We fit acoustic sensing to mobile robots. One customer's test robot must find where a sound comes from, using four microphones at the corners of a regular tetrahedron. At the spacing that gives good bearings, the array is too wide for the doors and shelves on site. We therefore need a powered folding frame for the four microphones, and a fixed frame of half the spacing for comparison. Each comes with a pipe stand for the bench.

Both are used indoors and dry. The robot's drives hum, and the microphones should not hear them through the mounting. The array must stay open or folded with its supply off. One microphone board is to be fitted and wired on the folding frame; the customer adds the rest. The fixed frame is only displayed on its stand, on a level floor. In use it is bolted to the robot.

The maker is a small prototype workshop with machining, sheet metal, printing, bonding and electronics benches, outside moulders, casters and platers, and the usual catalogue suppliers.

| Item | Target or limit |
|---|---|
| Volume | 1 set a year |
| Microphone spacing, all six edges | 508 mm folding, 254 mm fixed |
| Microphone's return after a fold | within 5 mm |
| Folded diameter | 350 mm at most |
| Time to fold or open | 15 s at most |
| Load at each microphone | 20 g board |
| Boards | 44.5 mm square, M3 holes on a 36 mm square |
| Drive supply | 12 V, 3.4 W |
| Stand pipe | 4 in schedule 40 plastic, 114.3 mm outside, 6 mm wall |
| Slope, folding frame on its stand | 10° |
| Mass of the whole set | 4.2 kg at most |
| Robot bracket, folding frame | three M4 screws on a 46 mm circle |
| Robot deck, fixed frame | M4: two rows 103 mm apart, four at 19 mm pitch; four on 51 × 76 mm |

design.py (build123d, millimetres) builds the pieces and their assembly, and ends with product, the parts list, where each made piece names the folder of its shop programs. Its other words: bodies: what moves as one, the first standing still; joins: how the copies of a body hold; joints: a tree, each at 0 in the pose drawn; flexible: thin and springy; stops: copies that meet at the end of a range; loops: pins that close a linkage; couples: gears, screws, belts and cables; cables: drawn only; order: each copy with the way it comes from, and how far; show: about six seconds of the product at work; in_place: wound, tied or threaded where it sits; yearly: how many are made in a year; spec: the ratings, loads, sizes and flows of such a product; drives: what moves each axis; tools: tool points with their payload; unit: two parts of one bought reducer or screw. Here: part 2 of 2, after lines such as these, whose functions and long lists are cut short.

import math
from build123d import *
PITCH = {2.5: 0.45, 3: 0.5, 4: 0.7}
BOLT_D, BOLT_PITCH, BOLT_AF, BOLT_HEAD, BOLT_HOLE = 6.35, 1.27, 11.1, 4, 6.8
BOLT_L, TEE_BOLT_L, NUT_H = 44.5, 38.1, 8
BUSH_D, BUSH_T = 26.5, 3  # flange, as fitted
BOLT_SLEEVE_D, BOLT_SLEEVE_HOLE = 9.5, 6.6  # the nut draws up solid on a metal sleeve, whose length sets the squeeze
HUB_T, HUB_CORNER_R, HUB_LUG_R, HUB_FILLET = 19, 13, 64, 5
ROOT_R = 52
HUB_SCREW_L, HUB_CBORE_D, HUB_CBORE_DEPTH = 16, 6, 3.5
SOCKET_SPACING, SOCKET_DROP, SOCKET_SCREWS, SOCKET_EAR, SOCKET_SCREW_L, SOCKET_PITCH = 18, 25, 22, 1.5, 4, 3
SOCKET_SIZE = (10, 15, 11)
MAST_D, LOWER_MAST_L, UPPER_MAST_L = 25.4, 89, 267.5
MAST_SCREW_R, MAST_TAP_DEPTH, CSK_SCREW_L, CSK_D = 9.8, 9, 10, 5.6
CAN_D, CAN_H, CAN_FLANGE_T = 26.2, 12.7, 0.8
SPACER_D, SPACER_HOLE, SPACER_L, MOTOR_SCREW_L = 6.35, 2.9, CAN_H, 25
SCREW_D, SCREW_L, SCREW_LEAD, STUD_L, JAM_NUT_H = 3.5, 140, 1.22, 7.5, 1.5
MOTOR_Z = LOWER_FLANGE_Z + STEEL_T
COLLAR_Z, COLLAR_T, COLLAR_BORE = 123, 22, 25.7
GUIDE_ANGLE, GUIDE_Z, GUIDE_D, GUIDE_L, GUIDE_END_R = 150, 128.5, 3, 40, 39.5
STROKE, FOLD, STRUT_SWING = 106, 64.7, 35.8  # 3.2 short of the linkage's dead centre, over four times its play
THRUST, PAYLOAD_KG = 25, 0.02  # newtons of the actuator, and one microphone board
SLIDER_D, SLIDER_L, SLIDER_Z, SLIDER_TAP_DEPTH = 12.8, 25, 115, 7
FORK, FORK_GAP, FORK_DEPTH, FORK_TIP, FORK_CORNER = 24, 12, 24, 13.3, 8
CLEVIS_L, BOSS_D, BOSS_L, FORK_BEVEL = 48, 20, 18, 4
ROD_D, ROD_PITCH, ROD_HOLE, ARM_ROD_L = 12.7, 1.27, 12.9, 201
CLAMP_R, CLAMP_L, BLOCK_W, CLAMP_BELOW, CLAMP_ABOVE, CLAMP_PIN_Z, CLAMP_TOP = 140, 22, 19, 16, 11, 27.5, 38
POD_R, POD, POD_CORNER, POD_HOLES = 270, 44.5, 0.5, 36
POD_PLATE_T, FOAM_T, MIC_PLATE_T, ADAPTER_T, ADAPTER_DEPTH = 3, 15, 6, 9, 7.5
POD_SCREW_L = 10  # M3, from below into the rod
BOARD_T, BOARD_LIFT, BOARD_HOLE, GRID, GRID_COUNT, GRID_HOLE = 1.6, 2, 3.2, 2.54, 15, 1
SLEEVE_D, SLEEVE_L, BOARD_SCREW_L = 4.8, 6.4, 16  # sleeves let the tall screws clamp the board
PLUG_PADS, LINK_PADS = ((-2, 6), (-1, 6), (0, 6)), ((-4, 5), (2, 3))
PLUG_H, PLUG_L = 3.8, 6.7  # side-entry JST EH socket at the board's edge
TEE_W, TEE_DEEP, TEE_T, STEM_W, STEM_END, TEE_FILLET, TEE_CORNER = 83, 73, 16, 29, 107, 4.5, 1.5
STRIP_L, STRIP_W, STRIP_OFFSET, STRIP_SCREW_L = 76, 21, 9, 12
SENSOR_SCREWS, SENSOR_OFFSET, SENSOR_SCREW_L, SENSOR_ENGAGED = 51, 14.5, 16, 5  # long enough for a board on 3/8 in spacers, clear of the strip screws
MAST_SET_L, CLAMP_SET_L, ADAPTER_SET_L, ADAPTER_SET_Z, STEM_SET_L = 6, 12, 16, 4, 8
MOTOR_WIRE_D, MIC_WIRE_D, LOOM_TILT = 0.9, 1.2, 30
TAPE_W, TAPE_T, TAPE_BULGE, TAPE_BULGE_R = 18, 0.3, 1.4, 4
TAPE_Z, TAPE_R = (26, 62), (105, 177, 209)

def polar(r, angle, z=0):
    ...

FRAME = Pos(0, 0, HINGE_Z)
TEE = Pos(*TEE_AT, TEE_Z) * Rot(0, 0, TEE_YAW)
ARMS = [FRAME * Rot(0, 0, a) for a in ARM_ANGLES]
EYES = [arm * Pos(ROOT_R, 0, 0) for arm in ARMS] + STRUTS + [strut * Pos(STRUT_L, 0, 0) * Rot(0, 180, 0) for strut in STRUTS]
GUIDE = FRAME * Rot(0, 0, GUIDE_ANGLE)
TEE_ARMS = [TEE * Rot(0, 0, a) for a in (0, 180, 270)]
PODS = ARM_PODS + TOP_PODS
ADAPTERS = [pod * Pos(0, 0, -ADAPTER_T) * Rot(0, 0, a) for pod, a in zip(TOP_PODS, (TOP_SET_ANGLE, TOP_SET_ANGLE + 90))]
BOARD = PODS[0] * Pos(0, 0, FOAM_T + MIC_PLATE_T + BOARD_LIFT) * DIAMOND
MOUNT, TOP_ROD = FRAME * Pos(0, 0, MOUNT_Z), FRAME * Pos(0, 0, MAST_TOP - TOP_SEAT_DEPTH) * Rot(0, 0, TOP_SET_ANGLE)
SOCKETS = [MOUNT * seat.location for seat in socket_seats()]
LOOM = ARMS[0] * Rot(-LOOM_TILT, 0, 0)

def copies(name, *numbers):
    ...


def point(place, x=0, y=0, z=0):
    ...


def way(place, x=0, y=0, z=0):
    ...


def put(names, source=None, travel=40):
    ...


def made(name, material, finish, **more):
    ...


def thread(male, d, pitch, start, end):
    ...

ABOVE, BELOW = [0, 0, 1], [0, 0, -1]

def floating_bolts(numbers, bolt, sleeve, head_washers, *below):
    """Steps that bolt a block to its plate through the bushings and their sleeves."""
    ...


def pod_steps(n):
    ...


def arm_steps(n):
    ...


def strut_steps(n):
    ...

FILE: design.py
def tee_arm_steps(n, rod_name, screw, screw_way):
    out = way(TEE_ARMS[n - 1], x=1)
    return [put(rod_name, out), put(screw, screw_way, 20), put(f"Small rod block-{n}", out), put(f"Pod screw-{n + 3}", BELOW),
            put(f"Pod plate-{n + 3}", ABOVE), *pod_steps(n + 3)]


def top_pod_steps(n):
    return [put(f"Top adapter-{n}", ABOVE), put(f"Adapter set screw-{n}", way(ADAPTERS[n - 1], x=1)), *pod_steps(n + 6)]


def wire(d, colour, stations):
    """One lead through stations of (body, point, direction)."""
    return {"d": d, "finish": f"{colour} plastic", "through": [[body, at, along] for body, at, along in stations]}


def motor_lead(k, colour):
    """From the can, under the tape, over the hub, into the pipe and under the mount plate to its socket."""
    s = (k - 1.5) * (MOTOR_WIRE_D + 0.05)
    on_mast, left, socket = -math.sqrt((MAST_D / 2 + 0.55) ** 2 - s * s), ARMS[1], SOCKETS[0]
    return wire(MOTOR_WIRE_D, colour, [("frame", point(at, *p), way(at, *d)) for at, p, d in (
        (FRAME, (s, -CAN_D / 2 - 1, MOTOR_Z + CAN_FLANGE_T + CAN_H / 2), (0, -1, 0)),
        (FRAME, (s, -17.5, MOTOR_Z + 2), (0, 0, -1)),
        (FRAME, (s, on_mast, TAPE_Z[1] + TAPE_W + 1), (0, 0, -1)),
        (FRAME, (s, on_mast, TAPE_Z[0] - 1), (0, 0, -1)),
        (left, (19, 10.5 + s, HUB_T / 2 + 2), (1, 0.2, -0.15)),
        (left, (32, 14.5 + s, HUB_T / 2 + 0.5), (1, 0.3, -0.6)),
        (left, (39, 18 + s, -8), (0.1, 0, -1)),
        (MOUNT, (-29 - s, -22, -SOCKET_DROP + 4), (-0.2, 1, -0.4)),
        (MOUNT, (-29, 23, -SOCKET_DROP - 2 * s), (0.2, 1, 0)),
        (socket, (SOCKET_SIZE[0] / 2, SOCKET_PITCH * (k - 1.5), -3), (-1, 0, 0)))])


def signal_lead(k, colour):
    """From the board's plug, under the arm's tape, down through the fork and behind the bolt to its socket."""
    s = (k - 1) * (MIC_WIRE_D + 0.1)
    arm, rear, socket = ARMS[0], ARMS[2], SOCKETS[1]
    on_rod, pad = math.sqrt((ROD_D / 2 + 0.65) ** 2 - s * s), [GRID * v for v in PLUG_PADS[k]]
    return wire(MIC_WIRE_D, colour, [(body, point(at, *p), way(at, *d)) for body, at, p, d in (
        ("arm 1", BOARD, (pad[0], pad[1] + PLUG_L, BOARD_T + PLUG_H / 2), (0, 1, 0)),
        ("arm 1", BOARD, (pad[0], POD / 2 + 5, -2), (0, 0, -1)),
        ("arm 1", arm, (244, 13 + s, 14 - s), (-0.6, -0.4, -0.8)),
        ("arm 1", LOOM, (TAPE_R[2] + TAPE_W + 1, s, on_rod), (-1, 0, 0)),
        ("arm 1", LOOM, (TAPE_R[1] - 1, s, on_rod), (-1, 0, 0)),
        ("arm 1", arm, (CLAMP_R + 7, BLOCK_W / 2 + 5, 9 - s), (-1, 0.25, 0)),
        ("arm 1", arm, (CLAMP_R - CLAMP_L / 2, BLOCK_W / 2 + 1.5, 7 - s), (-0.6, -1, 0)),
        ("arm 1", LOOM, (TAPE_R[0] + TAPE_W, s, on_rod), (-1, 0, 0)),
        ("arm 1", LOOM, (TAPE_R[0], s, on_rod), (-1, 0, 0)),
        ("arm 1", LOOM, (ROOT_R + CLEVIS_L - 1, s - 1, BOSS_D / 2 + 1), (-1, -0.3, 0.4)),
        ("arm 1", arm, (ROOT_R + FORK_DEPTH + 2, s, FORK / 2 + 1.5), (-1, 0, 0)),
        ("arm 1", arm, (71 + s / 2, s, 5), (0, 0, -1)),
        ("arm 1", arm, (71 + s, s / 2, -9), (0, 0.1, -1)),
        ("arm 1", arm, (70 + s, 9, -FORK / 2 - 3.5), (-0.25, 1, 0)),
        ("frame", arm, (51 + s, 34 + s, -1), (-0.8, 0.5, 0.35)),
        ("frame", FRAME, polar(53 + s, 22, 2), (*polar(1, 120)[:2], -0.25)),
        ("frame", rear, (39 + s, -27, -6), (0.2, 1, -0.8)),
        ("frame", MOUNT, (23.5 - s, 40 + s / 2, -10), (0, 0, -1)),
        ("frame", socket, (SOCKET_SIZE[0] / 2, SOCKET_PITCH * (k - 1), -3), (-1, 0, 0)))])


def board_link():
    """The wire that takes 5 V across the board to the amplifier."""
    start, end = (Vector(GRID * i, GRID * j, BOARD_T) for i, j in LINK_PADS)
    return wire(MOTOR_WIRE_D, "#d83028", [("arm 1", point(BOARD, *p), way(BOARD, *d)) for p, d in (
        (start, (0, 0, 1)), ((start + end) / 2 + Vector(0, -1, 9), (end - start).normalized()), (end, (0, 0, -1)))])


ACTUATOR = "26 mm can-stack stepper linear actuator with lead screw 3.5 x 1.22, bipolar 12 V 3.4 W"
WHITE, BLACK, NYLON, BLACK_STEEL = "#f0f0ec plastic", "black plastic", "#eadfb8 plastic", "blackened steel"
ARM_NUMBERS, CLEVIS_PARTS = (1, 2, 3), ("Clevis", "Clevis pin", "Pin clip")

product = {
    "name": "Folding tetrahedral microphone array, with its T-base version",
    "yearly": 1,
    "pieces": {
        **made("Hub", "HDPE", WHITE),
        **made("Collar", "HDPE", WHITE),
        **made("Lower mast", "HDPE", WHITE),
        **made("Upper mast", "HDPE", WHITE),
        **made("Lower flange", "structural steel S355", "zinc steel"),
        **made("Upper flange", "structural steel S355", "zinc steel"),
        **made("Mount plate", "stainless steel 304", "stainless steel"),
        **made("Inner slider", "acetal (POM)", WHITE, threads=thread(False, 3, PITCH[3], [0, 0, 0], [0, 0, SLIDER_TAP_DEPTH])),
        **made("Pilot ring", "acetal (POM)", WHITE),
        **made("Arm rod", "ABS", BLACK),
        **made("Strut rod", "ABS", BLACK),
        **made("Top rod", "ABS", BLACK),
        **made("Strut clamp", "acrylic", "clear"),
        **made("Rod block", "acrylic", "clear"),
        **made("Pod plate", "acrylic", "clear"),
        **made("Top adapter", "acrylic", "clear"),
        **made("Foam pad", "foam", "#6c6664 foam"),
        **made("Microphone plate", "acrylic", "clear"),
        **made("Microphone board", "FR4", "#d08a14 plastic"),
        **made("T block", "HDPE", WHITE),
        **made("T plate", "galvanised steel DX51D", "zinc steel"),
        **made("Centre shaft", "HDPE", WHITE),
        **made("Side rod", "ABS", BLACK),
        **made("Front rod", "ABS", BLACK),
        **made("Small rod block", "acrylic", "clear"),
        **made("Top strip", "acrylic", "clear"),
        **made("Stand pipe", "PVC", "#ece8dc plastic"),
        **made("Stand foot", "PVC", "#ece8dc plastic"),
        "Stepper motor": {"bought": ACTUATOR, "finish": "zinc steel", "material": "steel", "grams": 29},
        "Rotor nut": {"bought": ACTUATOR, "finish": BLACK, "material": "acetal (POM)", "grams": 6},
        "Lead screw": {"bought": ACTUATOR, "finish": "stainless steel", "material": "stainless steel 303", "grams": 10,
                       "threads": thread(True, 3, PITCH[3], [0, 0, 0], [0, 0, STUD_L])},
        "Clevis": {"bought": "plastic clevis 1/2 in, 1/2-20 UNF", "finish": BLACK, "material": "PA6-GF30", "grams": 20,
                   "threads": thread(False, ROD_D, ROD_PITCH, [CLEVIS_L, 0, 0], [FORK_DEPTH + 0.5, 0, 0])},
        "Clevis pin": {"bought": "plastic clevis pin 1/2 in, grooved", "finish": BLACK, "material": "PA6-GF30", "grams": 5},
        "Pin clip": {"bought": "DIN6799 9", "finish": BLACK_STEEL},
        "Guide pin": {"bought": f"centre-grooved pin ISO 8742 {GUIDE_D} x {GUIDE_L}", "finish": "stainless steel", "material": "stainless steel 303", "grams": 2.2},
        "Jam nut": {"bought": "ISO4035 M3"},
        "Base bolt": {"bought": "hex bolt 1/4-20 UNC x 1-3/4, fully threaded, yellow zinc", "finish": "brass", "material": "steel", "grams": 13,
                      "threads": thread(True, BOLT_D, BOLT_PITCH, [0, 0, 0], [0, 0, -BOLT_L])},
        "T-base bolt": {"bought": "hex bolt 1/4-20 UNC x 1-1/2, fully threaded, zinc", "finish": "zinc steel", "material": "steel", "grams": 11,
                        "threads": thread(True, BOLT_D, BOLT_PITCH, [0, 0, 0], [0, 0, -TEE_BOLT_L])},
        "Lock nut": {"bought": "nylon-insert lock nut 1/4-20 UNC", "finish": "zinc steel", "material": "steel", "grams": 4,
                     "threads": thread(False, BOLT_D, BOLT_PITCH, [0, 0, 0], [0, 0, NUT_H])},
        "Large washer": {"bought": "fender washer 1/4 in", "finish": "zinc steel", "material": "steel", "grams": 6},
        "Wide washer": {"bought": "flat washer 1/4 in USS", "finish": "zinc steel", "material": "steel", "grams": 3},
        "Small washer": {"bought": "flat washer 1/4 in SAE", "finish": "zinc steel", "material": "steel", "grams": 2},
        "Bolt sleeve": {"bought": f"aluminium spacer {BOLT_SLEEVE_D} x {BOLT_SLEEVE_HOLE} x {HUB_T + 2 * BUSH_T}", "finish": "aluminium", "material": "aluminium", "grams": 2.5},
        "T-base bolt sleeve": {"bought": f"aluminium spacer {BOLT_SLEEVE_D} x {BOLT_SLEEVE_HOLE} x {TEE_T + 2 * BUSH_T}", "finish": "aluminium", "material": "aluminium", "grams": 2.2},
        "Bushing": {"bought": "viscoelastic polyurethane isolation bushing, 3/8 in bore, 30 Shore 00", "finish": "black rubber", "material": "rubber",
                    "grams": 3},
        "Motor spacer": {"bought": "nylon spacer 1/4 x 1/2 in", "finish": WHITE, "material": "PA6", "grams": 0.4},
        "Board spacer": {"bought": "nylon spacer M3 x 2", "finish": NYLON, "material": "PA6", "grams": 0.1},
        "Screw sleeve": {"bought": "nylon spacer 3/16 x 1/4 in", "finish": BLACK, "material": "PA6", "grams": 0.1},
        "Tape band": {"bought": "PVC insulating tape 18 mm", "finish": BLACK, "material": "PVC", "grams": 0.6, "flexible": True},
        "Arm tape band": {"bought": "PVC insulating tape 18 mm", "finish": BLACK, "material": "PVC", "grams": 0.3, "flexible": True},
        "Motor socket": {"bought": "keyed flange socket, 4 ways, 3 mm pitch, 5 A", "finish": BLACK, "material": "PA6", "grams": 2},
        "Signal socket": {"bought": "keyed flange socket, 3 ways, 3 mm pitch, 5 A", "finish": BLACK, "material": "PA6", "grams": 2},
        "Microphone capsule": {"bought": "electret microphone capsule 9.7 mm, 2 to 10 V 0.5 mA", "finish": "aluminium", "material": "aluminium", "grams": 0.8},
        "Hub screw": {"bought": f"ISO4762 M3x{HUB_SCREW_L}"},
        "Flange screw": {"bought": f"ISO10642 M2.5x{CSK_SCREW_L}"},
        "Rod screw": {"bought": f"ISO10642 M2.5x{CSK_SCREW_L}"},
        "Motor screw": {"bought": f"ISO4762 M2.5x{MOTOR_SCREW_L}", "finish": "stainless steel"},  # goes in with thread locker, which isn't listed
        "Socket screw": {"bought": f"ISO4762 M2.5x{SOCKET_SCREW_L}"},  # goes in with thread locker, which isn't listed
        "Board screw": {"bought": f"ISO4762 M3x{BOARD_SCREW_L}", "finish": BLACK_STEEL},
        "Strip screw": {"bought": f"ISO4762 M3x{STRIP_SCREW_L}", "finish": BLACK_STEEL},
        "Sensor screw": {"bought": f"ISO4762 M2.5x{SENSOR_SCREW_L}", "finish": BLACK_STEEL},  # stands loose until a board is fitted; the set's 8 board spacers (9.5 mm) and 12 deck spacers (12 mm, for M4) are packed loose and aren't listed
        "Pod screw": {"bought": f"ISO7045 M3x{POD_SCREW_L}", "finish": NYLON, "material": "PA6"},
        "Clamp set screw": {"bought": f"ISO4026 M4x{CLAMP_SET_L}", "finish": BLACK_STEEL},
        "Adapter set screw": {"bought": f"ISO4026 M4x{ADAPTER_SET_L}", "finish": NYLON, "material": "PA6"},
        "Stem set screw": {"bought": f"ISO4026 M4x{STEM_SET_L}", "finish": BLACK_STEEL},
        "Mast set screw": {"bought": f"ISO4026 M3x{MAST_SET_L}", "finish": "stainless steel"},
    },
    "bodies": {
        "frame": ["Stand pipe-1", "Stand foot-1", "Mount plate-1", "Hub-1", *copies("Clevis pin", *ARM_NUMBERS), *copies("Pin clip", *ARM_NUMBERS)],
        "rotor": ["Rotor nut-1"],
        "collar": ["Collar-1", "Guide pin-1", "Inner slider-1", "Jam nut-1", "Lead screw-1"],
        **{f"arm {n}": [f"{name}-{n}" for name in ("Clevis", "Arm rod", "Strut clamp", "Clamp set screw", "Rod block",
                                                   "Pod screw", "Pod plate", "Foam pad", "Microphone plate")]
           + (["Microphone board-1", "Microphone capsule-1", *copies("Board spacer", 1, 2), *copies("Screw sleeve", 1, 2), *copies("Board screw", 1, 2),
               *copies("Arm tape band", 1, 2, 3)] if n == 1 else [])
           for n in ARM_NUMBERS},
        **{f"strut {n}": [f"Strut rod-{n}", *(c for name in CLEVIS_PARTS for c in copies(name, n + 3, n + 6))] for n in ARM_NUMBERS},
    },
    "joins": [
        ["Mount plate-1", "Stand pipe-1", "rests"],
        ["T plate-1", "Stand pipe-2", "rests"],
        ["Stand foot-1", "Stand pipe-1", "glue"],
        ["Guide pin-1", "Collar-1", "press"],
        *[[f"Clevis pin-{n}", "Hub-1", "press"] for n in ARM_NUMBERS],
        ["Pilot ring-1", "Upper mast-1", "press"],
        ["Microphone capsule-1", "Microphone board-1", "solder"],
        *[[f"Tape band-{n}", "Lower mast-1", "tie"] for n in (1, 2)],  # the tape is wound on and sticks to itself
        *[[f"Arm tape band-{n}", "Arm rod-1", "tie"] for n in (1, 2, 3)],
        *[[f"Pod plate-{n}", f"Rod block-{n}", "glue"] for n in ARM_NUMBERS],
        *[[f"Pod plate-{n + 3}", f"Small rod block-{n}", "glue"] for n in ARM_NUMBERS],
        *[[f"Foam pad-{n}", f"Pod plate-{n}", "glue"] for n in range(1, 7)],
        *[[f"Foam pad-{n + 6}", f"Top adapter-{n}", "glue"] for n in (1, 2)],
        *[[f"Microphone plate-{n}", f"Foam pad-{n}", "glue"] for n in range(1, 9)],
    ],
    "joints": [
        {"name": "lift", "type": "slide", "on": "frame", "moves": "collar", "at": point(FRAME, z=COLLAR_Z), "axis": ABOVE, "range": [0, STROKE]},
        {"name": "rotor", "type": "hinge", "on": "frame", "moves": "rotor", "at": point(FRAME, z=MOTOR_Z + CAN_H / 2), "axis": ABOVE},
        *[{"name": f"root {n}", "type": "hinge", "on": "frame", "moves": f"arm {n}", "at": point(EYES[n - 1]), "axis": way(ARMS[n - 1], y=-1),
           "range": [0, FOLD]} for n in ARM_NUMBERS],
        *[{"name": f"strut {n}", "type": "hinge", "on": "collar", "moves": f"strut {n}", "at": point(EYES[n + 2]), "axis": way(ARMS[n - 1], y=1),
           "range": [0, STRUT_SWING]} for n in ARM_NUMBERS],
    ],
    "loops": [{"between": [f"strut {n}", f"arm {n}"], "at": point(EYES[n + 5]), "axis": way(ARMS[n - 1], y=1)} for n in ARM_NUMBERS],
    "couples": [{"follows": "rotor", "drive": "lift", "ratio": round(-360 / SCREW_LEAD, 2), "between": ["Rotor nut-1", "Lead screw-1"], "unit": True}],
    "stops": [{"joint": "lift", "at": at, "between": ["Guide pin-1", "Upper mast-1"]} for at in (0, STROKE)],
    "drives": [{"joint": "lift", "by": ["Stepper motor-1", "Rotor nut-1"], "rated": THRUST, "peak": 35, "speed": 8}],
    "tools": [{"on": f"Microphone plate-{n}", "at": point(PODS[n - 1], z=FOAM_T + MIC_PLATE_T), "payload_kg": PAYLOAD_KG} for n in ARM_NUMBERS],
    # 12 V, 0.3 A from the host: its current-limited two-phase driver feeds the motor socket, 0.14 A a phase; the host's stop switch cuts that rail.
    #   Phase A: green and blue leads. Phase B: black and red leads. No brake, encoder or fan: steps count from the lower stop.
    #   Between moves the motor is off, and the screw's friction and the rotor's detent hold the arms.
    # 5 V, under 7 mA from the host: signal socket to J1 of the microphone board, red plus, black ground; green takes the signal to the host's converter.
    "cables": [*(motor_lead(k, colour) for k, colour in enumerate(("#2fa890", "#7fb0d8", "black", "#b03048"))),
               *(signal_lead(k, colour) for k, colour in enumerate(("#d83028", "black", "#1f9070"))), board_link()],
    "order": [
        put(["Stand foot-1", "Stand pipe-2"]), put("Stand pipe-1", ABOVE),
        {"group": "folding frame", "steps": [
            put("Hub-1"), put("Lower mast-1", ABOVE), put(copies("Hub screw", 1, 2, 3), BELOW),
            *floating_bolts((1, 2, 3), "Base bolt", "Bolt sleeve", copies("Small washer", 8, 9, 10), copies("Large washer", 8, 9, 10), "Mount plate-1"),
            put(["Motor socket-1", "Signal socket-1"], way(SOCKETS[0], z=-1)), put(copies("Socket screw", 1, 2, 3, 4), way(SOCKETS[0], z=-1)),
            put("Lower flange-1", ABOVE), put(copies("Flange screw", 1, 2, 3, 4), ABOVE),
            put(["Stepper motor-1", "Rotor nut-1", "Lead screw-1"], ABOVE, 130),
            put("Pilot ring-1", ABOVE), put("Jam nut-1", ABOVE), put("Inner slider-1", ABOVE),
            put(copies("Motor spacer", 1, 2), ABOVE),
            {"group": "upper mast", "steps": [put("Upper mast-1"), put("Upper flange-1", BELOW), put(copies("Flange screw", 5, 6, 7, 8), BELOW)]},
            put("@upper mast", ABOVE, 50), put(copies("Motor screw", 1, 2), ABOVE),
            {"put": copies("Tape band", 1, 2), "in_place": "wound"},
            put("Collar-1", ABOVE, 280), put("Guide pin-1", way(GUIDE, x=1), 50),
            *(step for n in ARM_NUMBERS for step in arm_steps(n) + strut_steps(n)),
            put("Top rod-1", ABOVE), put("Mast set screw-1", way(TOP_ROD, x=1)), *top_pod_steps(1),
            {"group": "board", "steps": [put("Microphone board-1"), put("Microphone capsule-1", ABOVE)]},
            put(copies("Board spacer", 1, 2), ABOVE), put("@board", ABOVE), put(copies("Screw sleeve", 1, 2), ABOVE), put(copies("Board screw", 1, 2), ABOVE),
            {"put": copies("Arm tape band", 1, 2, 3), "in_place": "wound"}]},
        put("@folding frame", ABOVE, 60),
        {"group": "T-base", "steps": [
            put("T block-1"),
            *tee_arm_steps(1, "Side rod-1", "Rod screw-1", ABOVE), *tee_arm_steps(2, "Side rod-2", "Rod screw-2", ABOVE),
            *tee_arm_steps(3, "Front rod-1", "Stem set screw-2", way(TEE, x=-1)),
            *floating_bolts((4, 5, 6, 7), "T-base bolt", "T-base bolt sleeve", copies("Wide washer", 1, 2, 3, 4), "T plate-1"),
            put("Centre shaft-1", ABOVE), put("Stem set screw-1", way(TEE, x=1), 20), *top_pod_steps(2),
            put(copies("Top strip", 1, 2, 3, 4), ABOVE), put(copies("Strip screw", *range(1, 9)), ABOVE), put(copies("Sensor screw", *range(1, 9)), ABOVE)]},
        put("@T-base", ABOVE, 40),
    ],
    "show": [{"move": {"lift": STROKE}, "seconds": 3}, {"move": {"lift": 0}, "seconds": 3}],
    "spec": {"grams": 3743, "volts": 12, "watts": 3.4,
             "work": [{"drive": "lift", "by": "motor", "out": "root 1", "travel": FOLD, "newtons": round(9.81 * PAYLOAD_KG * (POD_R - ROOT_R)), "rated": THRUST}]},
}
